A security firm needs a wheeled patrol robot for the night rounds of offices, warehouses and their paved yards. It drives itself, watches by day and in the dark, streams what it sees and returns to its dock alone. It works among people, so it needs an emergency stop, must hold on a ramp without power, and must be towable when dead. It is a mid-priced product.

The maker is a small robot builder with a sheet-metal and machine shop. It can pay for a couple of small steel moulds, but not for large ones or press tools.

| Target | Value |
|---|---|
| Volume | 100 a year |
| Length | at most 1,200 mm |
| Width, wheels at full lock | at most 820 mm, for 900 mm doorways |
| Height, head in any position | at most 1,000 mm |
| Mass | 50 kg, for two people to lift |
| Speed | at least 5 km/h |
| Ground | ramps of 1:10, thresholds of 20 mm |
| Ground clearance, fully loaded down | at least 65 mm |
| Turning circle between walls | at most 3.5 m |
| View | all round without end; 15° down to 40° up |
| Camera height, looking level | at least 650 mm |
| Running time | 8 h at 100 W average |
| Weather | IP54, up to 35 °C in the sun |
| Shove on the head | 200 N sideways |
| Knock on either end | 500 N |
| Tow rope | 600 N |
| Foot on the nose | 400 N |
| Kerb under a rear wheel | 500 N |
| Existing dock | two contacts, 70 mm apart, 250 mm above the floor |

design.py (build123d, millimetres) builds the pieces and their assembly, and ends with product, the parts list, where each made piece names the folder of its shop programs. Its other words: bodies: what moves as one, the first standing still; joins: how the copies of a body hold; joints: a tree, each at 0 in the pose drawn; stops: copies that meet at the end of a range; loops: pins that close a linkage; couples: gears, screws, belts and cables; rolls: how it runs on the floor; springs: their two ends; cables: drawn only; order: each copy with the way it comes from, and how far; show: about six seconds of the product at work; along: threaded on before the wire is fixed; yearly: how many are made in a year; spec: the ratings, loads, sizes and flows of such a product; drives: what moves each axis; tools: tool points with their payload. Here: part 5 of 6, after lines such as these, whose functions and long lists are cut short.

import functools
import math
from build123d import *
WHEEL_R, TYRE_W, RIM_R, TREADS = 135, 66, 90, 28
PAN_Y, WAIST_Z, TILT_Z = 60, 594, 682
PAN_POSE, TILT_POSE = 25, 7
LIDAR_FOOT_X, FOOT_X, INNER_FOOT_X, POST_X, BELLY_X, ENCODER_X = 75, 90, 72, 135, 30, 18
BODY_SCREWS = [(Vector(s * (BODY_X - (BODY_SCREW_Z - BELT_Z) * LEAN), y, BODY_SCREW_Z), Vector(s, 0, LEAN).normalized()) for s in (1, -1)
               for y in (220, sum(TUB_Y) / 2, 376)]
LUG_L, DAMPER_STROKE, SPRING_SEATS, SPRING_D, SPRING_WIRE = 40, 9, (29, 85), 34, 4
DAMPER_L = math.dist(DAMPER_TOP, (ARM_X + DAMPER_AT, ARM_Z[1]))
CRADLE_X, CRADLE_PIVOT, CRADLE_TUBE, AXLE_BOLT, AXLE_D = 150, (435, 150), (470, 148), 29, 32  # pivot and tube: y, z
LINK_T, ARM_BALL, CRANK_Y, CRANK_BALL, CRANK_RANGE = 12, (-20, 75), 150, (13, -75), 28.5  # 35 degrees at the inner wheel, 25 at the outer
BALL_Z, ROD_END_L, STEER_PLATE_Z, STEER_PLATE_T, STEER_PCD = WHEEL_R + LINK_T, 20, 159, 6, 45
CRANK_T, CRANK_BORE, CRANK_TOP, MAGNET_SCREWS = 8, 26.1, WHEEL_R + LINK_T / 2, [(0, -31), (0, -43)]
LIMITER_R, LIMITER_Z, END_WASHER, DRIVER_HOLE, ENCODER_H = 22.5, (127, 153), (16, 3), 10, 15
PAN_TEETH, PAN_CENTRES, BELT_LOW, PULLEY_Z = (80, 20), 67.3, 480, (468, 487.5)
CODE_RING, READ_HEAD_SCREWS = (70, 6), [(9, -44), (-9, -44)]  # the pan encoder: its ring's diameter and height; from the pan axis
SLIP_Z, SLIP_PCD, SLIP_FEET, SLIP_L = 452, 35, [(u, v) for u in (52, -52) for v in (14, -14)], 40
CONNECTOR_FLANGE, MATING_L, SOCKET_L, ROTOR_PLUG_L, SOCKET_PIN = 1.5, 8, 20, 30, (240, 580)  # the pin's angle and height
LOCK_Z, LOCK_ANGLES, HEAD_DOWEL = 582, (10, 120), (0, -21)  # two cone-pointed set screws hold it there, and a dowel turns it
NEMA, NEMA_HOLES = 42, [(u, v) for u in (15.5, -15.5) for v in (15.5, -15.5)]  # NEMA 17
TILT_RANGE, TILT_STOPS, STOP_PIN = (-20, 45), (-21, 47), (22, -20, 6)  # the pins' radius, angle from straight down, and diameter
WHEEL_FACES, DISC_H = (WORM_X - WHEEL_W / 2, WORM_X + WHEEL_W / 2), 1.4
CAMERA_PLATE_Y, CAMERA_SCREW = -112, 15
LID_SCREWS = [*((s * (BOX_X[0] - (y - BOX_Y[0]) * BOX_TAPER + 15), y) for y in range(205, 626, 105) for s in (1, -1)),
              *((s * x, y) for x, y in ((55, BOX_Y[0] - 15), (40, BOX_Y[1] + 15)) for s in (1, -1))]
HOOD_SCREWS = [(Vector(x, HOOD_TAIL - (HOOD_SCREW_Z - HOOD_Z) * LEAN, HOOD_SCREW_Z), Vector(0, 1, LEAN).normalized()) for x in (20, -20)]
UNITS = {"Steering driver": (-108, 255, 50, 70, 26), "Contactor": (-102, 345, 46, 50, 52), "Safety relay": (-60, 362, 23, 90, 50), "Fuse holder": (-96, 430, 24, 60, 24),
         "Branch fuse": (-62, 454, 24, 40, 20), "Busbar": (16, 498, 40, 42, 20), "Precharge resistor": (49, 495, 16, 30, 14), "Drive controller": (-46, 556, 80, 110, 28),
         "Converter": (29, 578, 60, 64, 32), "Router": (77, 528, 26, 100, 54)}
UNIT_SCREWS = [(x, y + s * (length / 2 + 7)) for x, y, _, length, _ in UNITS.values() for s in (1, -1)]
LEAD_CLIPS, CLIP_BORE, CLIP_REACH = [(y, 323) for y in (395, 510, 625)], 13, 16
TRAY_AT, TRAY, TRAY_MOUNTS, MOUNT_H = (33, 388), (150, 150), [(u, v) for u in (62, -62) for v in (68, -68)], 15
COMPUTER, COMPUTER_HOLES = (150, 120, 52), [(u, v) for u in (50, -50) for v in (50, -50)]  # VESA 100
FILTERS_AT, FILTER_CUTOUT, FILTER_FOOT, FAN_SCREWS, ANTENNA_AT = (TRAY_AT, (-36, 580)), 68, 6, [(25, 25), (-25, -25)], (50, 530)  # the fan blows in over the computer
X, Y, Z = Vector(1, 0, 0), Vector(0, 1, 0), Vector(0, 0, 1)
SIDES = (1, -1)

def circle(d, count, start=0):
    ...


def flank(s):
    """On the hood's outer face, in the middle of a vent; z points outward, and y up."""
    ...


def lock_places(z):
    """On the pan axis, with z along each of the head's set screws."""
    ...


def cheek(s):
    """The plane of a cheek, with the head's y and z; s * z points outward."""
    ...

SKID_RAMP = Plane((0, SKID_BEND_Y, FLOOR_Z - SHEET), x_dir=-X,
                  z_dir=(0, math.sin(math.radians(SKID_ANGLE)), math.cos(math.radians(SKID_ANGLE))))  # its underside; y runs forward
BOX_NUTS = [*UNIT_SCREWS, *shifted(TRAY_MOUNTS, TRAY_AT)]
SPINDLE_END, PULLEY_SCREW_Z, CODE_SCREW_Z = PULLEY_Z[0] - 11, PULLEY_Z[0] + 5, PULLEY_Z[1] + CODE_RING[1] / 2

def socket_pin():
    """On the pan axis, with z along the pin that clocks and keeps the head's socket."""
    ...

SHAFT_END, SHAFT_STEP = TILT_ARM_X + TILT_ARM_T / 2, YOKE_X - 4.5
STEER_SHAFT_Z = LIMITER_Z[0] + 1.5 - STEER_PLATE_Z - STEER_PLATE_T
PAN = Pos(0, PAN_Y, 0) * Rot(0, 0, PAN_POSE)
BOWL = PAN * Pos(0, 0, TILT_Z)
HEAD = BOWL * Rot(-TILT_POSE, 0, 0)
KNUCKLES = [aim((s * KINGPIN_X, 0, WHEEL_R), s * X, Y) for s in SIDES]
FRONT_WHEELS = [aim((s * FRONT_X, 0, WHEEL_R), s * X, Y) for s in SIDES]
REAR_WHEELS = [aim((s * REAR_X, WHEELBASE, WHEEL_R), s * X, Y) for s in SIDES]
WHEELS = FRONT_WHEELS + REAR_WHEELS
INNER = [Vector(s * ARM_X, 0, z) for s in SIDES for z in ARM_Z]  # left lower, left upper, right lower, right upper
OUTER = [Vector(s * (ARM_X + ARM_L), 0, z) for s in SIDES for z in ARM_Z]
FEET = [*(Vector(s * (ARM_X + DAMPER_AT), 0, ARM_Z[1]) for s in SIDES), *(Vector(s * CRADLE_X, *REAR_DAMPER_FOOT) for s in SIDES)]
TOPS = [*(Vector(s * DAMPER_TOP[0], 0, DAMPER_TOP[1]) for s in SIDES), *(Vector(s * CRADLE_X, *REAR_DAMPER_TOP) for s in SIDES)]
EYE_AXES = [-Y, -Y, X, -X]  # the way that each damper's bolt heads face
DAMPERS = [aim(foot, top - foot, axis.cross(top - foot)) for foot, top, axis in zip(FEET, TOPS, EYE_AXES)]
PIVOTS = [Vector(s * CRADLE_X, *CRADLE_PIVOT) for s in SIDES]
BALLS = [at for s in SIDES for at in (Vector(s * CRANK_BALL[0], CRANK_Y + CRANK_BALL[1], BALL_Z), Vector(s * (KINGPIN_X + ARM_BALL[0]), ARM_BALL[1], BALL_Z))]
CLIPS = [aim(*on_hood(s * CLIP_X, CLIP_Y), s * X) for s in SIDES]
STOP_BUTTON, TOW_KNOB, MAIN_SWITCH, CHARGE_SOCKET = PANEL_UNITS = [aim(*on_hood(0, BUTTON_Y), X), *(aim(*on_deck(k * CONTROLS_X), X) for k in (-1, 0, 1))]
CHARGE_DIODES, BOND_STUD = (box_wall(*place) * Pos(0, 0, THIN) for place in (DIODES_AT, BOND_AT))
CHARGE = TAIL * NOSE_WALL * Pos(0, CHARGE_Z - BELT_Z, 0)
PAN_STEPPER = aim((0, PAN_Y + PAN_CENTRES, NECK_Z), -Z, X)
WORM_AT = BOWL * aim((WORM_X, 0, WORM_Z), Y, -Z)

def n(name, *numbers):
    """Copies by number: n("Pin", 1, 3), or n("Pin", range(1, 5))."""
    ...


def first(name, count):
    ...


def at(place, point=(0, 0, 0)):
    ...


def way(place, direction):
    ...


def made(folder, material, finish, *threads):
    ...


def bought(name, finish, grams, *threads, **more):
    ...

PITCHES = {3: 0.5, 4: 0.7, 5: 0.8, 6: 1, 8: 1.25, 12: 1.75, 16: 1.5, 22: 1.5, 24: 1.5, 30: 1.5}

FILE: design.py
def thread(d, start, direction, length, male=False):
    return {"male": male, "d": d, "pitch": PITCHES[d], "from": list(start), "to": list(Vector(start) + direction * length)}


STEEL, ALLOY, BENT_ALLOY = "mild steel S235", "aluminium 6061-T6", "aluminium 5052-H32"
FRAME, GLOSS, BLACK_GLOSS, MATT, GREY, BLUE = "black paint", "#0c0c0d paint", "#0c0c0d plastic", "#242526 paint", "#68696a paint", "#58b8ff plastic"
DAMPER = "coil-over damper, 110 mm between eyes, 18 mm stroke, with bump stops; spring 17.6 N/mm, 67 mm free"

TRANSAXLE = "twin brushless gear motor 24 V, 2 x 150 W, as a transaxle, IP65: each wheel has its own 24:1 gearbox, encoder and spring-applied brake of 1.5 N m with release switch"
STEERING_MOTOR = "planetary gear motor 24 V 50 W, 236:1, 12 mm keyed shaft with shoulder and M4 centre, IP65"
STEPPER = "stepper motor NEMA 17, 1.2 A, 0.4 N m, IP65"
SLIP_RING = "sealed capsule slip ring 22 mm: two Ethernet channels and ten rings of 2 A, IP65"
FILTER = "snap-in louvred vent with filter mat for a 60 mm fan, IP54"
DAY_CAMERA = "HD network camera 12 V 4 W with infrared ring, IP66"
WHEEL = "scooter wheel with pneumatic tyre 270 x 66 on a 6.5 inch rim"
HEADLAMP = "LED headlamp 12 V 5 W, four emitters"
BUSH = bought("flanged plain bush 12 x 14 x 10", "bronze", 4, material="phosphor bronze")
ENCODER = bought("contactless absolute encoder 5 to 30 V, 12 bit, PWM, IP67", "black plastic", 30, *(thread(3, (s * ENCODER_X, 0, 0), Z, 7) for s in SIDES))
ENTRY_FRAME = bought("split cable entry frame for a 24-pole cut-out, with strain-relieving inserts, IP54", "black plastic", 95, material="PA6")
PANEL_THREAD = thread(22, (0, 0, 0), -Z, 14, True)
# every screw without a locknut goes in with medium threadlocker, except those in plastic
STANDARD = {"ISO4762 M3x8": ["Pan motor screw", "Tilt motor screw"], "ISO4762 M3x10": ["Speaker screw", "Cone screw"], "ISO4762 M4x10": ["Plate screw"], "ISO4762 M4x14": ["Carrier screw"],
            "ISO4762 M4x25": ["Bumper screw"], "ISO4762 M4x35": ["Yoke screw"], "ISO4762 M5x10": ["Clamp screw"], "ISO4762 M5x14": ["Steering motor screw"],
            "ISO4762 M5x16": ["Flange screw"], "ISO4762 M6x16": ["Wheel screw", "Block screw"], "ISO4762 M6x40": ["Arm screw"], "ISO4762 M8x45": ["Fork bolt"],
            "ISO4762 M8x60": ["Outer bolt"], "ISO4762 M8x90": ["Inner bolt"], "ISO4017 M8x35": ["Stop screw"],
            "ISO7380 M3x6": ["Board screw", "Slip ring screw"],
            "ISO7380 M3x8": ["Lidar screw", "Retainer screw", "Bowl screw", "Camera screw", "Shell screw", "Read head screw"],
            "ISO7380 M3x10": ["Encoder screw", "Face screw"], "ISO7380 M3x12": ["Clip screw"], "ISO7380 M3x20": ["Magnet arm screw"],
            "ISO7380 M4x8": ["Unit screw", "Computer screw", "Tray screw", "Hood screw", "Lid screw", "Duct screw", "Diode screw", "Lead clip screw"],
            "ISO7380 M4x10": ["Lamp screw", "Housing screw", "Post screw"],
            "ISO7380 M4x12": ["Fascia screw"], "ISO7380 M4x20": ["Fan screw"], "ISO7380 M4x25": ["Entry screw"], "ISO7380 M5x8": ["Deck screw", "Body screw", "Belly screw"],
            "ISO7380 M6x14": ["Bond screw"], "ISO7380 M6x20": ["Rod end screw"],
            "ISO10642 M3x8": ["Tilt encoder screw"], "ISO10642 M4x12": ["Limiter end screw"], "TAPPING 2.9x9.5": ["Liner screw"],
            "ISO4026 M3x4": ["Worm set screw"], "ISO4026 M3x5": ["Pulley set screw"], "ISO4026 M3x10": ["Code ring pin"], "ISO4026 M3x6": ["Socket pin"],
            "ISO4026 M4x5": ["Kingpin set screw"], "ISO4026 M4x10": ["Pulley pin"],
            "ISO7040 M5": ["Worm nut"], "ISO7040 M6": ["Contact nut", "Bond nut"], "ISO7040 M8": ["Stop nut", "Inner nut", "Outer nut", "Fork nut", "Kingpin nut"],
            "ISO7040 M12": ["Axle nut"], "ISO4035 M6": ["Rod nut"], "ISO4035 M12x1": ["Clutch nut"], "ISO7089 M8": ["Kingpin washer"], "ISO7089 M12": ["Axle washer"],
            "CLINCH M3": ["Speaker nut", "Clip nut"], "CLINCH M4": ["Box nut", "Bumper nut", "Hood nut", "Lid nut", "Entry nut", "Duct nut", "Diode nut", "Lead clip nut"],
            "CLINCH M5": ["Tub nut", "Clamp nut"],
            "STANDOFF M3x10": ["Standoff"], "INSERT M3x5": ["Head insert"], "INSERT M4x6": ["Fascia insert", "Post insert"],
            "ISO2338 3x12": ["Carrier dowel"], "ISO2338 4x20": ["Head dowel"], "ISO2338 6x20": ["Stop pin"], "ORING 44x3": ["Camera seal"],
            "BEARING 6202": ["Hub bearing inner", "Hub bearing outer"]}
PIECES = {
    **{name: made(name.lower().replace(" ", "_"), STEEL, FRAME)
       for name in ("Lower rail", "Upper rail", "Bulkhead", "Rear bulkhead", "Cross tube", "Bumper plate", "Tail rib", "Tow rib", "Damper lug", "Rear damper lug", "Cross bar",
                    "Deck bar", "Belly bar", "Steering plate", "Battery tray", "Cradle plate", "Cradle tube", "Neck plate", "Neck leg", "Hood bracket", "Lidar bracket")},
    "Belly tub": made("belly_tub", BENT_ALLOY, FRAME),
    **{name: made(name.lower().replace(" ", "_"), BENT_ALLOY, "aluminium")
       for name in ("Skid plate", "Battery clamp", "Electronics box", "Box front", "Box back", "Box rim", "Box lid", "Computer tray", "Slip ring bracket", "Camera plate",
                    "Splash deck")},
    **{name: made(name.lower().replace(" ", "_"), ALLOY, "aluminium")
       for name in ("Wishbone", "Upright", "Front hub", "Rear hub", "Pivot block", "Pan housing", "Pan spacer", "Encoder spacer", "Waist ring", "Yoke", "Worm carrier",
                    "Tilt arm")},
    "Pan spindle": made("pan_spindle", ALLOY, "aluminium", thread(30, (0, 0, SPINDLE_END), Z, 12, True)),
    "Knuckle": made("knuckle", "steel C45", "zinc steel"), "Stub axle": made("stub_axle", "steel C45", "zinc steel"),
    "Kingpin": made("kingpin", "stainless steel 420", "stainless steel"), "Worm": made("worm", "stainless steel 420", "stainless steel"),
    "Steering arm": made("steering_arm", STEEL, "zinc steel"), "Crank": made("crank", "steel C45", "zinc steel"),
    "Worm retainer": made("worm_retainer", "steel DC01", "zinc steel"),
    **{name: made(name.lower().replace(" ", "_"), "stainless steel 303", "stainless steel") for name in ("Short sleeve", "Long sleeve", "Hub spacer", "Tie rod")},
    "Tilt shaft": made("tilt_shaft", "stainless steel 303", "stainless steel", {**thread(12, (0, 0, -SHAFT_STEP), Z, SHAFT_STEP + WHEEL_FACES[0], True), "pitch": 1}),
    "Charge contact": made("charge_contact", "brass C360", "nickel"),
    "Body": made("body", "ABS", GREY), "Hood": made("hood", "ABS", BLACK_GLOSS), "Bumper": made("bumper", "ABS", "#1a1a1b plastic"),
    "Body post": made("body_post", "PA12", "black plastic"), "Magnet arm": made("magnet_arm", "PA12", "black plastic"),
    "Battery guide": made("battery_guide", "PA12", "black plastic"),
    "Left bumper block": made("left_bumper_block", "PA12", "black plastic"), "Right bumper block": made("right_bumper_block", "PA12", "black plastic"),
    "Nose panel": made("nose_panel", "PA12", "#3c3e3e paint"), "Fascia": made("fascia", "ASA", BLACK_GLOSS), "Fascia post": made("fascia_post", "PA12", "black plastic"),
    "Slot liner": made("slot_liner", "PA12", MATT), "Charge pad": made("charge_pad", "PA12", "black plastic"),
    "Neck cone": made("neck_cone", "PA12", GLOSS), "Neck clip": made("neck_clip", "PA12", GLOSS), "Bowl": made("bowl", "PA12", GLOSS),
    "Head shell": made("head_shell", "ASA", BLACK_GLOSS),
    "Face": made("face", "PA12", GLOSS), "Chin": made("chin", "PA12", GLOSS), "Shell bracket": made("shell_bracket", "PA12", "black plastic"),
    **{name: made(name.lower().replace(" ", "_"), "PA12", "black plastic") for name in ("Right shell bracket", "Neck baffle", "Hood vent", "Intake duct")},
    "Left cheek trim": made("left_cheek_trim", "resin", "#9a9c9e paint"), "Right cheek trim": made("right_cheek_trim", "resin", "#9a9c9e paint"),
    "Left marker lens": made("left_marker_lens", "resin", "#d4d6d8 plastic"), "Right marker lens": made("right_marker_lens", "resin", "#d4d6d8 plastic"),
    "Belt lens": made("belt_lens", "acrylic", BLUE), "Tail lens": made("belt_lens", "acrylic", "#c81e1e plastic"), "Cheek lens": made("cheek_lens", "acrylic", BLUE),
    "Brow lens": made("brow_lens", "PA12", BLUE),
    "Body board": made("body_board", "FR4", "green"), "Pan-tilt board": made("pan_tilt_board", "FR4", "green"),
    **{name: {"bought": standard} for standard, names in STANDARD.items() for name in names},
    "Wishbone bush": BUSH, "Upright bush": BUSH, "Kingpin bush": BUSH, "Cradle bush": BUSH,
    "Damper body": bought(DAMPER, "black paint", 95), "Damper rod": bought(DAMPER, "chrome", 55), "Spring": bought(DAMPER, "red paint", 60, material="spring steel"),
    "Hub circlip": bought("circlip DIN 472 35 x 1.5", "blackened steel", 3, material="spring steel", flexible=True),
    "Pan retaining ring": bought("spiral retaining ring without lugs for a 42 bore, 1.75 thick", "stainless steel", 5, material="spring steel", flexible=True),
    "Bearing washer": bought("small washer ISO 7092 M12, 13 x 20 x 2, 300 HV", "zinc steel", 3),
    "Grease nipple": bought("grease nipple DIN 71412 M6", "zinc steel", 3, thread(6, (0, 0, 0), -Z, 5, True)),
    "Rim": bought(WHEEL, "#8c8e90 paint", 530, material="aluminium A356"), "Tyre": bought(WHEEL, "black rubber", 850, material="rubber NR"),
    "Hub cap": bought("snap-on hub cap 44 mm", "black plastic", 8, material="PP"),
    "Tube cap": bought("ribbed end cap for square tube 20 x 20 x 1.5", "black plastic", 2, material="LDPE"),
    "Steering motor": bought(STEERING_MOTOR, "steel", 1150, *(thread(5, (u, v, 0), Z, 10) for u, v in circle(STEER_PCD, 4, 45))),
    "Steering motor shaft": bought(STEERING_MOTOR, "steel", 50, thread(4, (0, 0, STEER_SHAFT_Z), Z, 10)),
    "Limiter washer": bought("countersunk shaft end washer 16 x 3 for M4", "blackened steel", 4),
    "Steering encoder": ENCODER, "Tilt encoder": ENCODER,
    "Encoder magnet": bought("NdFeB disc magnet 6 x 3, magnetised across its diameter", "chrome", 0.6),
    "Limiter hub": bought("hub of a friction torque limiter 45 mm, 7 to 35 N m, bore 12 with keyway", "zinc steel", 115, thread(24, (0, 0, LIMITER_Z[1]), -Z, 11, True)),
    "Limiter nut": bought("adjusting nut with disc spring and lining of a friction torque limiter 45 mm", "zinc steel", 50, thread(24, (0, 0, CRANK_TOP + 4), Z, 7.5)),
    "Rod end": bought("rod end M6 male", "zinc steel", 13, thread(6, (ROD_END_L + 13, 0, 0), -X, 21, True)), "Rod end ball": bought("rod end M6 male", "steel", 5),
    "Transaxle": bought(TRANSAXLE, "aluminium", 2500), "Drive motor": bought(TRANSAXLE, "#2a2c2e paint", 1150), "Motor brake": bought(TRANSAXLE, "zinc steel", 380),
    "Motor encoder": bought(TRANSAXLE, "black plastic", 40),
    "Half shaft": bought(TRANSAXLE, "steel", 290, thread(12, (0, 0, 37), -Z, 19.5, True)),
    "Battery": bought("LiFePO4 battery pack 25.6 V 40 Ah with protection board, 60 A fuse and thermistor, IP65", "#24486e plastic", 8200),
    "Clamp pad": bought("self-adhesive rubber pad 60 x 20 x 2", "black rubber", 3, material="rubber EPDM"),
    "Contact washer": bought("large washer ISO 7093 M6, 6.4 x 18 x 1.6, brass", "brass", 3), "Contact lug": bought("crimp ring terminal M6", "tin", 2, material="copper"),
    "Steering driver": bought("DC servo driver 24 V 10 A, CAN, with encoder input", "black paint", 130),
    "Contactor": bought("DC contactor 100 A, coil 12 V 3 W, with mirror contact", "black plastic", 350),
    "Safety relay": bought("two-channel emergency stop relay 19.2 to 30 V 2 W, four contacts of 6 A, with cross-short detection and feedback loop", "yellow plastic", 150),
    "Precharge resistor": bought("aluminium-housed resistor 22 ohm 25 W", "aluminium", 15),
    "Fuse holder": bought("fuse holder with 40 A fuse", "black plastic", 50),
    "Busbar": bought("two-pole fused distribution block 32 V 100 A", "grey plastic", 110),
    "Charge diodes": bought("dual ideal-diode module 32 V 2 x 15 A, with fused output and through terminals", "black plastic", 70),
    "Lead clip": bought("rubber-lined P-clip DIN 3016, 13 x 12", "zinc steel", 7), "Bond lug": bought("crimp ring terminal M6", "tin", 2, material="copper"),
    "Bond washer": bought("serrated contact washer M6, 6.4 x 12 x 1.6", "stainless steel", 1),
    "Post washer": bought("heavy washer DIN 7349 M4, 4.3 x 12 x 1.6", "zinc steel", 1),
    "Drive controller": bought("two-channel brushless motor controller 24 V 2 x 25 A, CAN, with safe torque off and two brake outputs", "aluminium", 480),
    "Converter": bought("DC-DC converter 24 V to 12 V 10 A", "aluminium", 280),
    "Router": bought("4G and Wi-Fi router with four powered Ethernet ports, 12 V 5 W", "#3a3c40 paint", 260),
    "Antenna": bought("screw-mount 4G and Wi-Fi antenna, IP67", "black plastic", 45, thread(16, (0, 0, 0), -Z, 10, True)),
    "Computer": bought("fanless computer 12 V 25 W with inertial unit", "aluminium", 1150, *(thread(4, (u, v, 0), Z, 8) for u, v in COMPUTER_HOLES)),
    "Fan": bought("fan 60 x 15, 12 V 1.5 W", "black plastic", 40), "Front entry": ENTRY_FRAME, "Rear entry": ENTRY_FRAME,
    "Filter": bought(FILTER, "black plastic", 30, *(thread(4, (u, v, -FILTER_FOOT), Z, 7) for u, v in FAN_SCREWS), material="ABS"),
    "Filter mat": bought(FILTER, "white fabric", 1, material="felt"),
    "Fan guard": bought("stamped finger guard for a 60 mm fan", "zinc steel", 9), "Branch fuse": bought("fuse holder with 10 A fuse", "black plastic", 25),
    "Lid gasket": bought("self-adhesive EPDM foam tape 7 x 3", "black rubber", 5, material="foam"),
    "Seam gasket": bought("self-adhesive EPDM foam tape 6 x 2", "black rubber", 1, material="foam"),
    "Cone gasket": bought("self-adhesive EPDM foam tape 8 x 8", "black rubber", 3, material="foam"),
    "Duct gasket": bought("self-adhesive EPDM foam tape 8 x 8", "black rubber", 3, material="foam"),
    "Neck wiper": bought("self-adhesive pile weatherstrip with centre fin 5 x 3.4", "black fabric", 2, material="felt"),
    "Deck seal": bought("self-adhesive EPDM lip strip 8 x 2.5", "black rubber", 30, material="rubber EPDM"),
    "Cone plug": bought("blanking grommet for a 7 mm hole", "black rubber", 1, material="rubber EPDM"),
    "Rubber mount": bought("rubber mount 15 x 15 M4 male and female", "black rubber", 8, thread(4, (0, 0, 0), -Z, 6, True), thread(4, (0, 0, MOUNT_H), -Z, 8)),
    "Antenna nut": bought("panel nut M16 x 1.5", "grey plastic", 2, thread(16, (0, 0, 0), Z, 5)),
    "Panel nut": bought("panel nut M22 x 1.5", "black plastic", 3, thread(22, (0, 0, 0), Z, 5)),
    "Stop button": bought("emergency stop button 22 mm with plug, two normally closed contacts, 24 V 3 A, IP65", "red plastic", 55, PANEL_THREAD),
    "Main switch": bought("battery isolator switch 22 mm, 32 V 100 A, IP65", "black plastic", 80, PANEL_THREAD),
    "Tow knob": bought("key-locked pull knob 22 mm for two Bowden cables", "yellow plastic", 60, PANEL_THREAD),
    "Charge socket": bought("two-pole charging socket 22 mm with cap and an interlock contact that the plug opens, 32 V 10 A, IP67", "black plastic", 25, PANEL_THREAD),
    "Speaker": bought("waterproof loudspeaker 50 mm, 8 ohm 5 W", "black plastic", 60), "Microphone": bought("electret microphone 9.7 mm, IP67", "black paint", 1),
    "Sonar": bought("ultrasonic sensor 12 V 0.2 W, LIN bus, in a snap-in sleeve of 16 mm", "stainless steel", 9),
    "Lidar": bought("3D lidar scanner 12 V 5 W, Ethernet", "#0c0c0d plastic", 160, *(thread(3, (s * 16, 0, 0), Z, 7) for s in SIDES)),
    "Headlamp": bought(HEADLAMP, "black paint", 95, *(thread(4, (s * 16, 0, 0), Z, 9) for s in SIDES)), "Headlamp reflector": bought(HEADLAMP, "#e8eaec plastic", 12),
    "Headlamp LEDs": bought(HEADLAMP, "#e6d24a plastic", 8),
    "Belt tape": bought("LED tape 12 V 4 W, 450 mm", "white plastic", 8), "Brow tape": bought("LED tape 12 V 2.4 W, 250 mm", "white plastic", 5),
    "Cheek tape": bought("side-bending LED tape 12 V 1.5 W, 165 mm", "white plastic", 2),
    "Day camera": bought(DAY_CAMERA, "#2c2d30 plastic", 110, *(thread(3, (s * CAMERA_SCREW, 0, 0), Z, 8) for s in SIDES)),
    "Pilot lamp": bought(DAY_CAMERA, "#3ce6b4 plastic", 0.2),
    "Second camera": bought("thermal network camera 12 V 2 W, IP66", "#2c2d30 plastic", 120, *(thread(3, (s * CAMERA_SCREW, 0, 0), Z, 8) for s in SIDES)),
    "Stepper": bought(STEPPER, "black paint", 275, *(thread(3, (u, v, 0), -Z, 6) for u, v in NEMA_HOLES)), "Stepper shaft": bought(STEPPER, "steel", 8),
    "Pan bearing inner": bought("ball bearing 6806-2RS", "steel", 9), "Pan bearing outer": bought("ball bearing 6806-2RS", "steel", 15),
    "Tilt bearing inner": bought("flanged ball bearing F6900-2RS", "steel", 3), "Tilt bearing outer": bought("flanged ball bearing F6900-2RS", "steel", 7),
    "Worm bearing inner": bought("flanged ball bearing F626-2RS", "steel", 3), "Worm bearing outer": bought("flanged ball bearing F626-2RS", "steel", 6),
    "Pan pulley": bought("timing pulley GT2, 80 teeth, bore 30", "aluminium", 62, thread(4, (22, 0, PULLEY_SCREW_Z - BELT_LOW), -X, 7)),
    "Motor pulley": bought("timing pulley GT2, 20 teeth, bore 5", "aluminium", 6, thread(3, (7, 0, 11), -X, 4.5)),
    "Pan belt": bought("timing belt GT2 240 x 6", "black rubber", 3, material="rubber CR"),
    "Spindle nut": bought("self-locking shaft nut KMK 6, M30 x 1.5", "blackened steel", 50, thread(30, (0, 0, 0), Z, 9)),
    "Code ring": bought("magnetic code ring 70 mm on a hub, bore 30", "stainless steel", 60, thread(3, (CODE_RING[0] / 2, 0, CODE_RING[1] / 2), -X, 20)),
    "Pan encoder": bought("read head of an absolute ring encoder 5 to 30 V, 12 bit, PWM, IP67", "black plastic", 12, *(thread(3, (u, v, 0), -Z, 7) for u, v in READ_HEAD_SCREWS)),
    "Slip ring": bought(SLIP_RING, "black plastic", 45, *(thread(3, (u, v, 0), Z, 4) for u, v in circle(SLIP_PCD, 3))), "Slip ring rotor": bought(SLIP_RING, "black plastic", 10),
    "Rotor bush": bought("slit rubber bush 20 x 8 x 8", "black rubber", 3, material="rubber EPDM"),
    "Head socket": bought("keyed blind-mate socket 20 mm with flange and M12 back, 17 contacts of 1.5 A, IP67", "black plastic", 10,
                          {**thread(12, (0, 0, -SOCKET_L), Z, 9), "pitch": 1}),
    "Head plug": bought("keyed blind-mate plug 20 mm with floating flange, 17 contacts of 1.5 A, IP67", "black plastic", 9),
    "Rotor plug": bought("keyed cable plug M12, 17 contacts of 1.5 A, IP67", "black plastic", 12, {**thread(12, (0, 0, 0), Z, 8, True), "pitch": 1}),
    "Lock screw": bought("cone-pointed set screw ISO 4027 M6 x 12", "stainless steel", 2, thread(6, (0, 0, 0), -Z, 9.75, True)),
    "Worm wheel": bought("throated worm wheel, module 1.25, 30 teeth, bore 12, for a one-start worm of 15 mm", "bronze", 90, material="phosphor bronze"),
    "Arm pin": bought("spring pin ISO 8752 3 x 24, 3.4 across when free", "blackened steel", 1, material="spring steel"),
    "Tilt shim": bought("shim ring DIN 988 10 x 16 x 1.4", "steel", 1),
    "Disc spring": bought("disc spring DIN 2093 23 x 12.2 x 1.25, 1.85 high when free", "blackened steel", 3, material="spring steel"),
}

HANDS = (("left", 1, 1), ("right", -1, 2))  # name, sign of x, number of the copy


def fastened(sleeve, kind, k):
    return [f"Short sleeve-{sleeve}", f"{kind} bolt-{k}", f"{kind} nut-{k}"]


def wheel(k):
    return [f"Rim-{k}", f"Tyre-{k}", f"Hub cap-{k}", *n("Wheel screw", range(4 * k - 3, 4 * k + 1))]


DRIVE_UNIT = ["Transaxle-1", *first("Drive motor", 2), *first("Motor brake", 2), *first("Motor encoder", 2)]
SHELL_BRACKETS = ["Shell bracket-1", "Right shell bracket-1"]
BODIES = {"frame": []}
for hand, s, k in HANDS:
    two, four = range(2 * k - 1, 2 * k + 1), range(4 * k - 3, 4 * k + 1)
    BODIES |= {
        f"{hand} lower arm": [f"Wishbone-{two[0]}", *n("Wishbone bush", four[:2]), *fastened(two[0], "Outer", two[0])],
        f"{hand} upper arm": [f"Wishbone-{two[1]}", *n("Wishbone bush", four[2:]), *fastened(two[1], "Outer", two[1]), *fastened(4 + k, "Outer", 4 + k)],
        f"{hand} upright": [f"Upright-{k}", *n("Upright bush", four), f"Kingpin-{k}", f"Kingpin washer-{k}", f"Kingpin nut-{k}", f"Kingpin set screw-{k}"],
        f"{hand} knuckle": [f"Knuckle-{k}", *n("Kingpin bush", two), f"Stub axle-{k}", *n("Flange screw", four), f"Steering arm-{k}", f"Arm screw-{k}",
                            f"Grease nipple-{k}", *n("Hub bearing inner", two), f"Hub spacer-{k}", f"Bearing washer-{k}",
                            f"Axle nut-{k}", f"Rod end ball-{two[1]}", f"Rod end screw-{two[1]}"],
        f"{hand} front wheel": [f"Front hub-{k}", *n("Hub bearing outer", two), f"Hub circlip-{k}", *wheel(k)],
        f"{hand} rear wheel": [f"Half shaft-{k}", f"Rear hub-{k}", f"Axle washer-{k}", f"Axle nut-{k + 2}", *wheel(k + 2)],
        f"{hand} tie rod": [f"Tie rod-{k}", *n("Rod end", two), *n("Rod nut", two)],
        f"{hand} front damper rod": [f"Damper rod-{k}"], f"{hand} front damper": [f"Damper body-{k}", f"Spring-{k}"],
        f"{hand} rear damper rod": [f"Damper rod-{k + 2}"], f"{hand} rear damper": [f"Damper body-{k + 2}", f"Spring-{k + 2}"]}
BODIES |= {
    # the crank turns with the motor's shaft until its limiter slips
    "crank": ["Crank-1", "Steering motor shaft-1", "Limiter hub-1", "Limiter nut-1", "Limiter washer-1", "Limiter end screw-1", "Magnet arm-1", *first("Magnet arm screw", 2),
              "Encoder magnet-1", *n("Rod end ball", 1, 3), *n("Rod end screw", 1, 3)],
    "cradle": [*first("Cradle plate", 4), "Cradle tube-1", *first("Tube cap", 2), *DRIVE_UNIT, *n("Short sleeve", range(11, 15)), *n("Fork bolt", range(5, 13)), *n("Fork nut", range(5, 13))],
    "pan rotor": ["Stepper shaft-1", "Motor pulley-1", "Pulley set screw-1"],
    "neck": ["Pan spindle-1", *first("Pan bearing inner", 2), "Pan spacer-1", "Encoder spacer-1", "Code ring-1", "Code ring pin-1", "Pan pulley-1", "Pulley pin-1", "Spindle nut-1",
             "Slip ring rotor-1", "Rotor bush-1", "Rotor plug-1", "Head socket-1", "Socket pin-1", "Head dowel-1", *first("Lock screw", 2), "Waist ring-1", "Head plug-1",
             "Bowl-1", *first("Bowl screw", 2),
             "Tilt encoder-1", *first("Tilt encoder screw", 2), "Yoke-1", *first("Yoke screw", 4), *first("Stop pin", 2), *first("Carrier dowel", 2), "Worm carrier-1",
             *first("Carrier screw", 2), "Stepper-2", *first("Tilt motor screw", 4), "Worm bearing outer-1", "Worm retainer-1", *first("Retainer screw", 2),
             *first("Tilt bearing outer", 2)],
    "worm": ["Worm-1", "Stepper shaft-2", "Worm set screw-1", "Worm bearing inner-1", "Worm nut-1"],
    # the worm wheel turns with the head until its clutch slips
    "head": ["Tilt shaft-1", *first("Tilt bearing inner", 2), "Worm wheel-1", "Disc spring-1", *first("Clutch nut", 2), *first("Tilt shim", 2), *first("Tilt arm", 2),
             *first("Arm pin", 2), "Camera plate-1", *first("Plate screw", 4), "Day camera-1", "Second camera-1",
             *first("Camera screw", 4), "Head shell-1", *SHELL_BRACKETS, "Neck baffle-1", "Neck wiper-1", *first("Head insert", 6), *first("Shell screw", 4),
             "Face-1", "Chin-1", *first("Face screw", 2), "Microphone-1", *first("Cheek lens", 2), *first("Cheek tape", 2),
             "Left cheek trim-1", "Right cheek trim-1", "Encoder magnet-2", "Pilot lamp-1", *first("Camera seal", 2), "Seam gasket-1"]}


def joined(kind, piece, others):
    return [[other, piece, kind] for other in others]


JOINS = [
    # the frame and the cradle are MIG-welded in jigs
    *(j for rail in first("Lower rail", 2) for j in joined("weld", rail, [*first("Bulkhead", 3), "Rear bulkhead-1", *first("Belly bar", 4), "Battery tray-1"])),
    *(j for rail in first("Upper rail", 2) for j in joined("weld", rail, [*first("Bulkhead", 3), "Rear bulkhead-1", *first("Cross bar", 2), *first("Deck bar", 4)])),
    *joined("weld", "Upper rail-1", [*n("Damper lug", 1, 2), "Tail rib-1"]), *joined("weld", "Upper rail-2", [*n("Damper lug", 3, 4), "Tail rib-2"]),
    *joined("weld", "Cross tube-1", ["Rear bulkhead-1", *first("Lower rail", 2)]),
    *joined("weld", "Cross tube-2", ["Rear bulkhead-1", *first("Upper rail", 2), *first("Rear damper lug", 4)]),
    *(j for rib in first("Tow rib", 2) for j in joined("weld", rib, [*first("Bulkhead", 2), "Bumper plate-1"])), *joined("weld", "Bumper plate-2", first("Tail rib", 2)),
    *joined("weld", "Steering plate-1", n("Bulkhead", 2, 3)),
    *joined("weld", "Cradle tube-1", first("Cradle plate", 4)), *joined("weld", "Neck plate-1", [*first("Neck leg", 2), *first("Hood bracket", 2)]),
    *joined("weld", "Electronics box-1", ["Box front-1", "Box back-1", "Box rim-1"]), *joined("weld", "Box rim-1", ["Box front-1", "Box back-1"]),
    *(j for k in range(1, 5) for j in joined("press", f"Wishbone-{k}", n("Wishbone bush", 2 * k - 1, 2 * k))),
    *([f"Hub cap-{k}", hub_name, "snap"] for k, hub_name in enumerate([*first("Front hub", 2), *first("Rear hub", 2)], 1)),
    *(j for k in (1, 2) for j in [
        *joined("press", f"Upright-{k}", n("Upright bush", range(4 * k - 3, 4 * k + 1))), *joined("press", f"Knuckle-{k}", n("Kingpin bush", 2 * k - 1, 2 * k)),
        *joined("press", f"Pivot block-{k}", n("Cradle bush", 2 * k - 1, 2 * k)), *joined("press", f"Front hub-{k}", n("Hub bearing outer", 2 * k - 1, 2 * k)),
        [f"Hub circlip-{k}", f"Front hub-{k}", "snap"],
        [f"Battery guide-{k}", f"Upper rail-{k}", "glue"], [f"Clamp nut-{k}", "Battery tray-1", "press"], [f"Clip nut-{k}", f"Hood bracket-{k}", "press"],
        [f"Filter-{k}", "Box lid-1", "snap"], [f"Camera seal-{k}", "Face-1", "press"],
        [f"Cone plug-{k}", "Neck cone-1", "snap"], *joined("press", "Yoke-1", [f"Stop pin-{k}", f"Carrier dowel-{k}"]),
        *joined("glue", f"Bumper-{k}", [f"Left bumper block-{k}", f"Right bumper block-{k}", ("Belt lens-1", "Tail lens-1")[k - 1]]),
        [f"Belt tape-{k}", ("Belt lens-1", "Tail lens-1")[k - 1], "glue"], *joined("snap", f"Bumper-{k}", n("Sonar", range(6 * k - 5, 6 * k + 1))),
        [f"Fascia post-{k}", "Fascia-1", "glue"], *joined("press", f"Fascia post-{k}", n("Fascia insert", k, k + 2)),
        [f"Hood vent-{k}", "Hood-1", "glue"], [f"Duct nut-{k}", "Box lid-1", "press"],
        [SHELL_BRACKETS[k - 1], "Head shell-1", "glue"], *joined("press", SHELL_BRACKETS[k - 1], n("Head insert", k, k + 2)),
        [f"Pan bearing outer-{k}", "Pan housing-1", "press"], [f"Tilt bearing outer-{k}", "Yoke-1", "glue"],
        *joined("press", f"Arm pin-{k}", [f"Tilt arm-{k}", "Tilt shaft-1"]), *joined("glue", f"Cheek lens-{k}", ["Head shell-1", f"Cheek tape-{k}"])]),
    ["Encoder magnet-1", "Magnet arm-1", "glue"], ["Encoder magnet-2", "Tilt shaft-1", "glue"], ["Pan retaining ring-1", "Pan housing-1", "snap"],
    ["Worm bearing outer-1", "Worm carrier-1", "press"], ["Clamp pad-1", "Battery clamp-1", "glue"],
    *joined("press", "Pan spindle-1", ["Head dowel-1", "Rotor bush-1"]), *joined("press", "Cradle tube-1", first("Tube cap", 2)),
    *joined("press", "Electronics box-1", [*first("Box nut", len(BOX_NUTS)), *first("Standoff", 8), *first("Diode nut", 2), *first("Lead clip nut", len(LEAD_CLIPS))]),
    *joined("press", "Box front-1", first("Entry nut", 4)), *joined("press", "Box back-1", n("Entry nut", range(5, 9))),
    *joined("press", "Box rim-1", [*first("Lid nut", len(LID_SCREWS)), *first("Hood nut", 2)]), ["Lid gasket-1", "Box rim-1", "glue"],
    *joined("press", "Belly tub-1", n("Tub nut", 1, 2, 3)), *joined("press", "Belly tub-2", n("Tub nut", 4, 5, 6)),
    *joined("press", "Skid plate-1", first("Speaker nut", 2)),
    *joined("glue", "Body-1", ["Nose panel-1", "Left marker lens-1", "Right marker lens-1"]), *joined("glue", "Brow lens-1", ["Fascia-1", "Brow tape-1"]),
    ["Duct gasket-1", "Intake duct-1", "glue"], *joined("glue", "Neck baffle-1", ["Head shell-1", "Neck wiper-1"]),
    *joined("glue", "Hood-1", ["Cone gasket-1", "Deck seal-1"]), *joined("glue", "Body-1", first("Body post", 4)), ["Seam gasket-1", "Face-1", "glue"],
    *([f"Bumper nut-{k}", f"Bumper plate-{(k + 1) // 2}", "press"] for k in range(1, 5)),
    # all brass inserts are melted in, not pressed
    *([f"Post insert-{k}", f"Body post-{k}", "press"] for k in range(1, 5)),
    *joined("snap", "Fascia-1", n("Sonar", 13, 14)), ["Chin-1", "Face-1", "glue"], *joined("press", "Face-1", n("Head insert", 5, 6)),
    ["Microphone-1", "Face-1", "glue"], *joined("glue", "Head shell-1", ["Left cheek trim-1", "Right cheek trim-1"])]


def swing(pivot, foot, top, axis):
    """The angles of an arm about axis at which its damper is at the ends of its stroke."""
    a, b = foot - pivot, top - pivot
    opening = lambda length: math.degrees(math.acos((a.dot(a) + b.dot(b) - length ** 2) / (2 * a.length * b.length)))
    sense = math.copysign(1, a.cross(b).dot(axis))
    return sorted(round(sense * (opening(DAMPER_L) - opening(DAMPER_L + k * DAMPER_STROKE)), 2) for k in SIDES)


def hinge(name, parent, child, point, axis, **more):
    return {"name": name, "type": "hinge", "on": parent, "moves": child, "at": list(point), "axis": list(axis), **more}


JOINTS = [hinge("steering", "frame", "crank", (0, CRANK_Y, WHEEL_R), Z, range=[-CRANK_RANGE, CRANK_RANGE]),
          hinge("rear suspension", "frame", "cradle", (0, *CRADLE_PIVOT), X, range=swing(PIVOTS[0], FEET[2], TOPS[2], X)),
          hinge("pan", "frame", "neck", (0, PAN_Y, WAIST_Z), Z),  # endless, on a slip ring
          hinge("pan rotor", "frame", "pan rotor", at(PAN_STEPPER), Z),
          hinge("tilt", "neck", "head", at(BOWL), way(BOWL, -X), range=[end - TILT_POSE for end in TILT_RANGE]),
          hinge("worm", "neck", "worm", at(WORM_AT), way(WORM_AT, Z))]
LOOPS, STOPS, SPRINGS = [], [], []
for hand, s, k in HANDS:
    low, high = 2 * k - 2, 2 * k - 1
    JOINTS += [hinge(f"{hand} suspension", "frame", f"{hand} upper arm", INNER[high], Y * -s, range=swing(INNER[high], FEET[k - 1], TOPS[k - 1], Y * -s)),
               hinge(f"{hand} lower pivot", "frame", f"{hand} lower arm", INNER[low], Y * -s),
               hinge(f"{hand} outer pivot", f"{hand} upper arm", f"{hand} upright", OUTER[high], Y * -s),
               hinge(f"{hand} kingpin", f"{hand} upright", f"{hand} knuckle", at(KNUCKLES[k - 1]), Z),
               hinge(f"{hand} front wheel", f"{hand} knuckle", f"{hand} front wheel", at(FRONT_WHEELS[k - 1]), X),
               hinge(f"{hand} rear wheel", "cradle", f"{hand} rear wheel", at(REAR_WHEELS[k - 1]), X),
               {"name": f"{hand} rod end", "type": "ball", "on": "crank", "moves": f"{hand} tie rod", "at": list(BALLS[low]), "axis": [0, 0, 1]}]
    LOOPS += [{"between": [f"{hand} lower arm", f"{hand} upright"], "at": list(OUTER[low]), "axis": [0, 1, 0]},
              {"between": [f"{hand} tie rod", f"{hand} knuckle"], "type": "ball", "at": list(BALLS[high]), "axis": [0, 0, 1]}]
    for end, j, arm in (("front", k - 1, f"{hand} upper arm"), ("rear", k + 1, "cradle")):
        name = f"{hand} {end} damper"
        JOINTS += [hinge(f"{name} eye", "frame", f"{name} rod", TOPS[j], EYE_AXES[j]),
                   {"name": name, "type": "slide", "on": f"{name} rod", "moves": name, "at": at(DAMPERS[j], (0, 0, 60)), "axis": way(DAMPERS[j], Z)}]
        LOOPS.append({"between": [name, arm], "at": list(FEET[j]), "axis": list(EYE_AXES[j])})
        SPRINGS.append({"copy": f"Spring-{j + 1}", "from": [name, at(DAMPERS[j], (0, 0, SPRING_SEATS[0]))],
                        "to": [f"{name} rod", at(DAMPERS[j], (0, 0, SPRING_SEATS[1]))]})
for joint in JOINTS:
    if k := {"left suspension": 1, "right suspension": 2, "rear suspension": 3}.get(joint["name"]):
        STOPS += [{"joint": joint["name"], "at": end, "between": [f"Damper body-{k}", f"Damper rod-{k}"]} for end in joint["range"]]


def put(copies, direction=None, travel=None, **more):
    """One step of the order: the copies come from that direction."""
    return {"put": [copies] if isinstance(copies, str) else copies, **({"from": list(direction), "travel": travel} if direction is not None else {}), **more}


def path(copies, *moves):
    return put(copies, path=[list(move) for move in moves])


def group(name, *steps):
    return {"group": name, "steps": list(steps)}


def front_corner(hand, s, k):
    two, four, out = range(2 * k - 1, 2 * k + 1), range(4 * k - 3, 4 * k + 1), X * s
    steps = []
    for w in two:
        steps += [group(f"wishbone {w}", put(f"Wishbone-{w}"), put(f"Wishbone bush-{2 * w - 1}", Y, 15), put(f"Wishbone bush-{2 * w}", -Y, 15),
                        put(f"Long sleeve-{w}", Y, 75)),
                  put(f"@wishbone {w}", out, 60), put(f"Inner bolt-{w}", -Y, 95), put(f"Inner nut-{w}", Y, 18)]
    return [*steps, *damper(k, -Y), path(f"@damper {k}", (s * 40, 0, 30), out * 60), put(f"Fork bolt-{k}", -Y, 50), put(f"Fork nut-{k}", Y, 15),
            put(f"Outer bolt-{4 + k}", -Y, 65), put(f"Outer nut-{4 + k}", Y, 15),
            group(f"{hand} hub", put(f"Front hub-{k}"), put([f"Hub bearing inner-{two[1]}", f"Hub bearing outer-{two[1]}"], -out, 50), put(f"Hub spacer-{k}", -out, 40),
                  put([f"Hub bearing inner-{two[0]}", f"Hub bearing outer-{two[0]}"], -out, 20), put(f"Hub circlip-{k}", -out, 10)),
            group(f"{hand} knuckle", put(f"Knuckle-{k}"), put(f"Kingpin bush-{two[0]}", Z * s, 15), put(f"Kingpin bush-{two[1]}", Z * -s, 15),
                  put(f"Stub axle-{k}", out, 10), put(n("Flange screw", four), -out, 45),
                  put(f"Steering arm-{k}", Y, 25), put(f"Arm screw-{k}", -Y, 45), put(f"Grease nipple-{k}", -Y, 10), put(f"@{hand} hub", out, 65),
                  put(f"Bearing washer-{k}", out, 25), put(f"Axle nut-{k}", out, 25)),
            group(f"{hand} upright", put(f"Upright-{k}"), put(n("Upright bush", four[::2]), Y, 15), put(n("Upright bush", four[1::2]), -Y, 15),
                  put(n("Short sleeve", two), Y, 30), put(f"@{hand} knuckle", out, 60),
                  put(f"Kingpin-{k}", -Z, 75), put(f"Kingpin washer-{k}", Z, 15), put(f"Kingpin nut-{k}", Z, 15), put(f"Kingpin set screw-{k}", -Y * s, 10)),
            put(f"@{hand} upright", out, 50), put(n("Outer bolt", two), -Y, 65), put(n("Outer nut", two), Y, 12),
            group(f"{hand} tie rod", put(f"Tie rod-{k}"),
                  *(step for e, d in zip(two, (-out, out))
                    for step in (group(f"rod end {e}", put([f"Rod end-{e}", f"Rod end ball-{e}"]), put(f"Rod nut-{e}", -d, 20)), put(f"@rod end {e}", d, 20)))),
            put(f"@{hand} tie rod", out, 220), put(n("Rod end screw", two), Z, 30)]


def damper(k, axis):
    sleeves = n("Short sleeve", 4 + k, 6 + k) if k < 3 else n("Short sleeve", 6 + k, 8 + k)
    return [group(f"damper {k}", put([f"Damper body-{k}", f"Damper rod-{k}", f"Spring-{k}"]), put(sleeves, axis, 30))]


def bumper_steps(k, lens, out):
    return [group(f"bumper {k}", put(f"Bumper-{k}"), put([f"Left bumper block-{k}", f"Right bumper block-{k}"], -out, 80),
                  put(n("Sonar", range(6 * k - 5, 6 * k + 1)), out, 25), put(lens, Z, 15), put(f"Belt tape-{k}", Z, 15)),
            put(f"@bumper {k}", out, 90), put(n("Bumper screw", 2 * k - 1, 2 * k), out, 55)]


neck_x, neck_y = Vector(way(BOWL, X)), Vector(way(BOWL, Y))
head_y, head_z, cheek_out = Vector(way(HEAD, Y)), Vector(way(HEAD, Z)), [Vector(way(HEAD * cheek(s), Z * s)) for s in SIDES]
tail_out, ramp_up, rear_up, deck_up = Vector(way(CHARGE, Z)), SKID_RAMP.z_dir, Vector(way(STOP_BUTTON, Z)), Vector(way(MAIN_SWITCH, Z))
wall_in, flank_out = Vector(way(BOND_STUD, Z)), [Vector(way(flank(s), Z)) for s in SIDES]
ORDER = [
    put("Bulkhead-2"), put(first("Lower rail", 2), -Z, 30), put(first("Upper rail", 2), Z, 30), put("Bulkhead-1", -Y, 90), put("Steering plate-1", Y, 700),
    put("Bulkhead-3", Y, 600), put(first("Belly bar", 4), -Z, 20),
    put("Battery tray-1", -X, 300), put("Rear bulkhead-1", Y, 360), put(first("Cross tube", 2), Y, 360), put(n("Damper lug", 1, 2), X, 20), put(n("Damper lug", 3, 4), -X, 20),
    put(first("Rear damper lug", 4), Y, 20),
    put(first("Tow rib", 2), -Y, 160), put("Bumper plate-1", -Y, 40), put("Tail rib-1", X, 20), put("Tail rib-2", -X, 20), put("Bumper plate-2", Y, 40),
    put(n("Bumper nut", 1, 2), Y, 5), put(n("Bumper nut", 3, 4), -Y, 5), put([*first("Cross bar", 2), *first("Deck bar", 4)], Z, 20),
    # steering and front suspension
    put(["Steering motor-1", "Steering motor shaft-1"], Z, 190), put(first("Steering motor screw", 4), -Z, 80),
    group("limiter", put("Limiter hub-1"), put("Crank-1", Z, 25), put("Limiter nut-1", Z, 15)), path("@limiter", -Z * 24.6, (-15, -25, 0), Z * 15.5, -X * 150),
    path("Limiter washer-1", -Z * 5, -X * 150), put("Limiter end screw-1", -Z, 45),
    path("Steering encoder-1", -Y * 45, -Z * 50), put(first("Encoder screw", 2), -Z, 15),
    group("magnet arm", put("Magnet arm-1"), put("Encoder magnet-1", -Z, 5)), put("@magnet arm", X, 150), put(first("Magnet arm screw", 2), -Z, 45),
    *(path(f"Stop {name}-{k}", Z * up, X * s * 150) for name, up in (("screw", 40), ("nut", -31)) for _, s, k in HANDS),
    *(step for hand in HANDS for step in front_corner(*hand)),
    # rear axle
    *(step for _, s, k in HANDS for step in (
        group(f"pivot {k}", put(f"Pivot block-{k}"), put(f"Cradle bush-{2 * k - 1}", X, 15), put(f"Cradle bush-{2 * k}", -X, 15), put(f"Short sleeve-{12 + k}", X, 30)),
        put(f"@pivot {k}", Y, 20), put(n("Block screw", 2 * k - 1, 2 * k), -Y, 20), *damper(k + 2, X))),
    group("cradle", put("Cradle tube-1"), put("Cradle plate-2", X, 50), put("Cradle plate-1", X, 20), put("Cradle plate-3", -X, 50), put("Cradle plate-4", -X, 20),
          *(put(f"Tube cap-{k}", X * s, 15) for _, s, k in HANDS),
          put([*DRIVE_UNIT, *first("Half shaft", 2)], -Z, 130),
          *(step for _, s, k in HANDS for step in (put(n("Fork bolt", 7 + 2 * k, 8 + 2 * k), X * s, 50), put(n("Fork nut", 7 + 2 * k, 8 + 2 * k), X * -s, 14)))),
    path("@cradle", Y * 14, -Z * 190),

    *(step for _, s, k in HANDS for step in (
        put(f"Fork bolt-{6 + k}", X * s, 50), path(f"Fork nut-{6 + k}", X * -s * 14, Y * 11.5, -Z * 80), path(f"@damper {k + 2}", (0, 30, 25), X * s * 80),
        put(n("Fork bolt", 2 + k, 4 + k), X * s, 50), put(n("Fork nut", 2 + k, 4 + k), X * -s, 14),
        put(f"Rear hub-{k}", X * s, 70), put(f"Axle washer-{k}", X * s, 25), put(f"Axle nut-{k + 2}", X * s, 25))),
    # battery and electronics
    put(first("Battery guide", 2), -Z, 20), put(first("Clamp nut", 2), X, 5), put("Battery-1", -X, 330),
    group("clamp", put("Battery clamp-1"), put("Clamp pad-1", X, 5)), put("@clamp", -X, 40), put(first("Clamp screw", 2), -X, 15),
    group("computer", put("Computer tray-1"), put("Computer-1", Z, 20), put(first("Computer screw", 4), -Z, 12)),
    group("box", put("Electronics box-1"), put("Box front-1", -Y, 10), put("Box back-1", Y, 10), put("Box rim-1", Z, 10), put(first("Box nut", len(BOX_NUTS)), -Z, 5),
          put(first("Standoff", 8), -Z, 15), put(first("Lid nut", len(LID_SCREWS)), Z, 5), put(first("Hood nut", 2), -HOOD_SCREWS[0][1], 5),
          put(first("Entry nut", 4), Y, 5), put(n("Entry nut", range(5, 9)), -Y, 5), put("Lid gasket-1", Z, 10),
          put(first("Diode nut", 2), -wall_in, 5), put(first("Lead clip nut", len(LEAD_CLIPS)), wall_in, 5),
          put([f"{name}-1" for name in UNITS], Z, 150), put(first("Unit screw", len(UNIT_SCREWS)), Z, 12), path("Charge diodes-1", wall_in * 2, Z * 8, wall_in * 20, Z * 80),
          put(first("Diode screw", 2), wall_in, 12), put("Bond screw-1", -wall_in, 18), *(put(f"Bond {name}-1", wall_in, 15) for name in ("washer", "lug", "nut")),
          put(["Body board-1", "Pan-tilt board-1"], Z, 120),
          put(first("Board screw", 8), Z, 10), put(first("Rubber mount", 4), Z, 10), put("@computer", Z, 120), put(first("Tray screw", 4), Z, 12),
          put("Front entry-1", -Y, 30), put(first("Entry screw", 4), -Y, 30), put("Rear entry-1", Y, 50), put(n("Entry screw", range(5, 9)), Y, 30)),
    put("@box", Z, 30), put(first("Deck screw", 4), Z, 12), put(first("Lead clip", len(LEAD_CLIPS)), -wall_in, 20), put(first("Lead clip screw", len(LEAD_CLIPS)), -wall_in, 12),
    # pan drive
    group("spindle", put("Pan spindle-1"), put("Head dowel-1", Z, 15)),
    group("pan unit", put("Pan housing-1"), put(["Pan bearing inner-2", "Pan bearing outer-2"], -Z, 90), put("Pan spacer-1", -Z, 85),
          put(["Pan bearing inner-1", "Pan bearing outer-1"], -Z, 20), put("Pan retaining ring-1", -Z, 10), put("@spindle", Z, 135)),
    group("slip ring", put("Slip ring bracket-1"), put(["Slip ring-1", "Slip ring rotor-1"], Z, 90), put(first("Slip ring screw", 3), -Z, 10), put("Rotor bush-1", Z, 12)),
    # the rotor's plug goes up the spindle ahead of the slip ring, is screwed to the socket above it, and sinks back with it
    group("socket", put("Head socket-1"), put("Rotor plug-1", -Z, 12)),
    group("neck", put("Neck plate-1"), put(first("Neck leg", 2), -Z, 10), put(first("Hood bracket", 2), Z, 10), put(first("Clip nut", 2), way(CLIPS[0], -Z), 5),
          put("@pan unit", Z, 50), put(first("Housing screw", 4), -Z, 15), put("Pan encoder-1", -Z, 15), put(first("Read head screw", 2), Z, 12),
          put(["Stepper-1", "Stepper shaft-1"], Z, 30), put(first("Pan motor screw", 4), -Z, 10), put("Encoder spacer-1", -Z, 50),
          put("Code ring-1", -Z, 40), put("Code ring pin-1", neck_x, 25), put("Pan pulley-1", -Z, 40), put("Pulley pin-1", neck_x, 12), put("Spindle nut-1", -Z, 15),
          put("Motor pulley-1", -Z, 25), put("Pulley set screw-1", X, 8), put("Pan belt-1", in_place="wound"), put("@slip ring", -Z, 50),
          put(n("Slip ring screw", range(4, 8)), -Z, 10), put("@socket", Z, 55), put("Socket pin-1", way(PAN * socket_pin(), Z), 10)),
    put("Splash deck-1", Z, 20), put("@neck", Z, 60), put(n("Deck screw", range(5, 9)), Z, 12),
    # lidar, lamps and shells
    group("lidar", put("Lidar bracket-1"), put("Lidar-1", Z, 15), put(first("Lidar screw", 2), -Z, 12)), put("@lidar", Z, 20), put(n("Deck screw", 9, 10), Z, 12),
    group("fascia", put("Fascia-1"), put(first("Fascia post", 2), -Z, 90), put(first("Fascia insert", 4), -Z, 10), put(n("Sonar", 13, 14), -Y, 25),
          path("Brow lens-1", Y * 6, -Z * 40), put("Brow tape-1", -Z, 30),
          *(put([f"Headlamp-{k}", f"Headlamp reflector-{k}", f"Headlamp LEDs-{k}"], -Y, 60) for k in (1, 2)), put(first("Lamp screw", 4), Y, 14)),
    put("@fascia", Z, 140), put(first("Fascia screw", 4), -Z, 15), put("Slot liner-1", Z, 40), put(first("Liner screw", 6), -Y, 12),
    group("body", put("Body-1"), put("Nose panel-1", -Y, 10), put(["Left marker lens-1", "Right marker lens-1"], -Z, 20), put("Charge pad-1", tail_out, 10),
          put(first("Charge contact", 2), tail_out, 25), put(first("Contact washer", 2), -tail_out, 20), put(first("Contact lug", 2), -tail_out, 20),
          put(first("Contact nut", 2), -tail_out, 20), put(["Tow knob-1", "Main switch-1", "Charge socket-1"], deck_up, 50), put(n("Panel nut", 2, 3, 4), -deck_up, 50),
          *(step for k, inboard in enumerate((Y, Y, -Y, -Y), 1) for step in (path(f"Body post-{k}", inboard * 5, -Z * 50), put(f"Post insert-{k}", -Z, 10)))),
    put("@body", Z, 480), put(first("Post washer", 4), -Z, 55), put(first("Post screw", 4), -Z, 55),
    *bumper_steps(1, "Belt lens-1", -Y), *bumper_steps(2, "Tail lens-1", Y),
    *(step for hand, s, k in HANDS for step in (
        group(f"{hand} tub", put(f"Belly tub-{k}"), put(n("Tub nut", range(3 * k - 2, 3 * k + 1)), -BODY_SCREWS[3 * k - 1][1], 5)),
        path(f"@{hand} tub", -Z * 91, X * s * 340))),
    group("skid", put("Skid plate-1"), put(first("Speaker nut", 2), ramp_up, 5), put("Speaker-1", -ramp_up, 25), put(first("Speaker screw", 2), -ramp_up, 12)),
    put("@skid", -Z, 70),
    put(first("Belly screw", 8), -Z, 12), put(n("Body screw", 1, 2, 3), BODY_SCREWS[0][1], 12), put(n("Body screw", 4, 5, 6), BODY_SCREWS[3][1], 12),
    *(step for k, place in enumerate(WHEELS, 1) for out in [way(place, Z)] for step in (
        put([f"Rim-{k}", f"Tyre-{k}"], out, 90), put(n("Wheel screw", range(4 * k - 3, 4 * k + 1)), out, 20), put(f"Hub cap-{k}", out, 40))),
    # the head is built and tried on the bench
    group("worm drive", put("Worm carrier-1"), put(["Stepper-2", "Stepper shaft-2"], neck_y, 30), put(first("Tilt motor screw", 4), -neck_y, 10),
          put("Worm-1", -neck_y, 55), put("Worm set screw-1", Z, 8),
          put(["Worm bearing inner-1", "Worm bearing outer-1"], -neck_y, 18), put("Worm nut-1", -neck_y, 12), put("Worm retainer-1", -neck_y, 12),
          put(first("Retainer screw", 2), -neck_y, 12)),
    group("clutch", put("Tilt shaft-1"), put("Worm wheel-1", -neck_x, 75), put("Disc spring-1", -neck_x, 65), put("Clutch nut-1", -neck_x, 60), put("Clutch nut-2", -neck_x, 55),
          put("Encoder magnet-2", -neck_x, 5)),
    group("bowl", put("Waist ring-1"), put("Head plug-1", Z, 25), put("Bowl-1", Z, 10), put(first("Bowl screw", 2), Z, 12), put("Tilt encoder-1", Z, 50),
          put(first("Tilt encoder screw", 2), -neck_x, 12)),
    group("cameras", put("Camera plate-1"), put(["Day camera-1", "Pilot lamp-1"], -head_y, 15), put("Second camera-1", -head_y, 15), put(first("Camera screw", 4), head_y, 12)),
    group("baffle", put("Neck baffle-1"), put("Neck wiper-1", -head_y, 110)),
    group("head shell", put("Head shell-1"), put("@baffle", -head_y, 270),
          *(step for _, s, k in HANDS for step in (put(f"Cheek lens-{k}", cheek_out[k - 1], 8), put(f"Cheek tape-{k}", -cheek_out[k - 1], 8),
                                                   put(SHELL_BRACKETS[k - 1], -cheek_out[k - 1], 10))), put(first("Head insert", 4), -head_y, 8)),
    group("face", put("Face-1"), put("Chin-1", -head_z, 10), put("Head insert-5", cheek_out[0], 8), put("Head insert-6", cheek_out[1], 8), put("Microphone-1", head_y, 10),
          put("Seam gasket-1", head_y, 12), put(first("Camera seal", 2), head_y, 10)),
    group("head", put("Yoke-1"), *(put(f"Stop pin-{k}", neck_x * s, 12) for _, s, k in HANDS), put(first("Carrier dowel", 2), Z, 10),
          put("@worm drive", Z, 100), put(first("Carrier screw", 2), Z, 18), put("@clutch", Z, 45),
          *(step for _, s, k in HANDS for step in (put([f"Tilt bearing inner-{k}", f"Tilt bearing outer-{k}"], neck_x * s, 25),
                                                   put(f"Tilt shim-{k}", neck_x * s, 20), put(f"Tilt arm-{k}", neck_x * s, 20), put(f"Arm pin-{k}", head_y, 26))),
          put("@bowl", -Z, 110), put(first("Yoke screw", 4), -Z, 45), put("@cameras", -head_y, 20), put(first("Plate screw", 4), -head_y, 12),
          path("@head shell", head_y * 98, head_z * 180), put(first("Shell screw", 4), -head_y, 12), put("@face", -head_y, 170),
          put("Left cheek trim-1", cheek_out[0], 10), put("Right cheek trim-1", cheek_out[1], 10), put("Face screw-1", cheek_out[0], 14), put("Face screw-2", cheek_out[1], 14)),
    # lid, hood and head go on last, and come off first for service
    group("lid", put("Box lid-1"), put(first("Duct nut", 2), -Z, 5), *(put([f"Filter-{k}", f"Filter mat-{k}"], Z, 12) for k in (1, 2)), put("Fan-1", -Z, 10), put("Fan guard-1", -Z, 10),
          put(first("Fan screw", 2), -Z, 25), put("Antenna-1", Z, 15), put("Antenna nut-1", -Z, 15)),
    put("@lid", Z, 200), put(first("Lid screw", len(LID_SCREWS)), Z, 12),
    group("duct", put("Intake duct-1"), put("Duct gasket-1", flank_out[0], 10)), put("@duct", Z, 20), put(first("Duct screw", 2), Z, 12),
    group("hood", put("Hood-1"), put("Cone gasket-1", Z, 20), put("Deck seal-1", Z, 230), *(put(f"Hood vent-{k}", flank_out[k - 1], 10) for k in (1, 2)),
          put("Stop button-1", rear_up, 50), put("Panel nut-1", -rear_up, 50)),
    put("@hood", Z, 200), put(first("Hood screw", 2), HOOD_SCREWS[0][1], 12), put("Neck cone-1", Z, 100), put(first("Cone screw", 2), Z, 100),
    *(put(f"Neck clip-{k}", X * s, 10) for _, s, k in HANDS), put(first("Clip screw", 2), way(CLIPS[0], Z), 15), put("@head", Z, 40),
    *(put(f"{name}-{k}", way(PAN * place, Z), travel) for k, place in enumerate(lock_places(LOCK_Z), 1) for name, travel in (("Lock screw", 55), ("Cone plug", 10)))]


# ================================================================ wiring
# Rails
#   25.6 V, 40 A: battery - 40 A fuse - main switch - fused distribution block; 10 mm2, d 6. Up to the 40 A fuse, the pack's own 60 A fuse guards the leads.
#   29.2 V, 8 A: dock and socket - a diode each - 15 A fuse - the battery's side of the main switch. So the switch cuts every load from battery and
#   charger alike, the robot charges while it is off, and each inlet is dead while the other charges.
#   25.6 V switched, 36 A at peak: block - contactor - drive controller.
#   25.6 V switched, 10 A: drive controller's input - 10 A branch fuse - steering driver - pan-tilt board.
#   12 V, 10 A: block - converter - computer (2.1 A), router with cameras and lidar (1.4 A), body board (3.2 A).
#   A green wire of 10 mm2 on a stud of its own bonds the box, and so the frame, to the negative rail: a fault to the frame blows a fuse.
# Stop circuit
#   Both contacts of the stop button go to the safety relay, which starts only while the contactor's mirror contact shows it open. Its four contacts carry
#   the contactor's coil, the precharge (22 ohm, 1.2 A), the drive controller's safe torque off, and the supply of both brakes. So the brakes fall in even if
#   the contactor has welded or the motors feed back. The body board closes the contactor half a second after the relay, when the capacitors are full.
#   In series with the button lie the left brake's release switch and the charge socket's interlock (channel 1), and the right brake's release switch
#   (channel 2). So the drives have no power while a brake is lifted for towing, or the charger's plug is in.
#   The relay is fed straight from the block, so it is a wide-range type that bears the charger's voltage.
# What                       Driver or input                          Cable
#   drive motors, 15 A peak  drive controller, 25 A each              3 x 2.5 mm2, d 8 each
#   their brakes, 0.4 A      the controller's two brake outputs       2 x 0.5 mm2, d 4 each; a Bowden cable, d 5, from the tow knob to each lever
#   their release switches   safety relay, one in each channel        4 x 0.25 mm2, d 4, and a link of d 3 between them
#   their encoders           the controller's encoder inputs          6 x 0.14 mm2, d 4 each
#   steering motor, 5 A      steering driver, 10 A                    2 x 1 mm2, d 5
#   steering encoder         the driver's encoder input               3 x 0.14 mm2, d 3
#   pan and tilt steppers    pan-tilt board, two drivers of 2 A       4 x 0.34 mm2, d 4 each
#   pan and tilt encoders    pan-tilt board                           3 x 0.14 mm2, d 3 each
#   stop button              safety relay, two channels               4 x 0.25 mm2, d 4
#   charge socket            charge diodes; interlock to the relay    2 x 1.5 and 2 x 0.25 mm2, d 6
#   sonars                   body board, one LIN chain at each end    3 x 0.14 mm2, d 3
#   lidar, cameras           router, powered Ethernet                 d 4; the microphone goes to the day camera
#   lamps, strips, fan       body board, a transistor for each        2 x 0.5 mm2, d 3
#   loudspeaker              body board's amplifier, 5 W              2 x 0.25 mm2, d 3; a screened lead, d 3, brings the computer's line output
#   CAN bus, d 3 and d 4: computer - body board - pan-tilt board - steering driver - drive controller, with a stub to the battery's management;
#   the computer and the drive controller terminate it
# The head's five leads, 17 cores, pass the slip ring, and part at the plug in the waist ring. The rotor's cores lie coiled in the spindle, 50 mm longer than it.
# The battery's, the contactor's and the dock's leads are single cores. Every other line is a sheathed cable with all of its cores, both poles too,
# and ends on the middle of its plug or terminal block
RED, BLACK, SIGNAL, NETWORK = "red rubber", "black rubber", "grey rubber", "blue rubber"


def lead(d, finish, *stops):
    """A cable through corners that are rounded to four diameters. A stop is a point of the frame or (body, point); a corner on no body hangs free, as a joint's slack."""
    bodies, points = zip(*((s[0], Vector(s[1])) if len(list(s)) == 2 else ("frame", Vector(s)) for s in stops))
    legs = [b - a for a, b in zip(points, points[1:])]
    back = [0, *(4 * d * math.tan(math.radians(a.get_angle(b)) / 2) for a, b in zip(legs, legs[1:])), 0]
    room = [min(1, (leg.length - 1) / (a + b or 1)) for leg, a, b in zip(legs, back, back[1:])]
    through = [(bodies[0], points[0], legs[0])]
    for k in range(1, len(legs)):
        if bodies[k]:
            reach = back[k] * min(room[k - 1:k + 1])
            through += [(bodies[k], points[k] + leg.normalized() * s * reach, leg) for leg, s in ((legs[k - 1], -1), (legs[k], 1))]
    through.append((bodies[-1], points[-1], legs[-1]))
    return {"d": d, "finish": finish, "through": [[body, [round(v, 2) for v in point], [round(v, 4) for v in leg.normalized()]] for body, point, leg in through]}


def riding(body, place, *points):
    return [(body, at(place, point)) for point in points]


def rise(point, z):
    """From a terminal straight up to z."""
    return [point, (*list(point)[:2], z)]
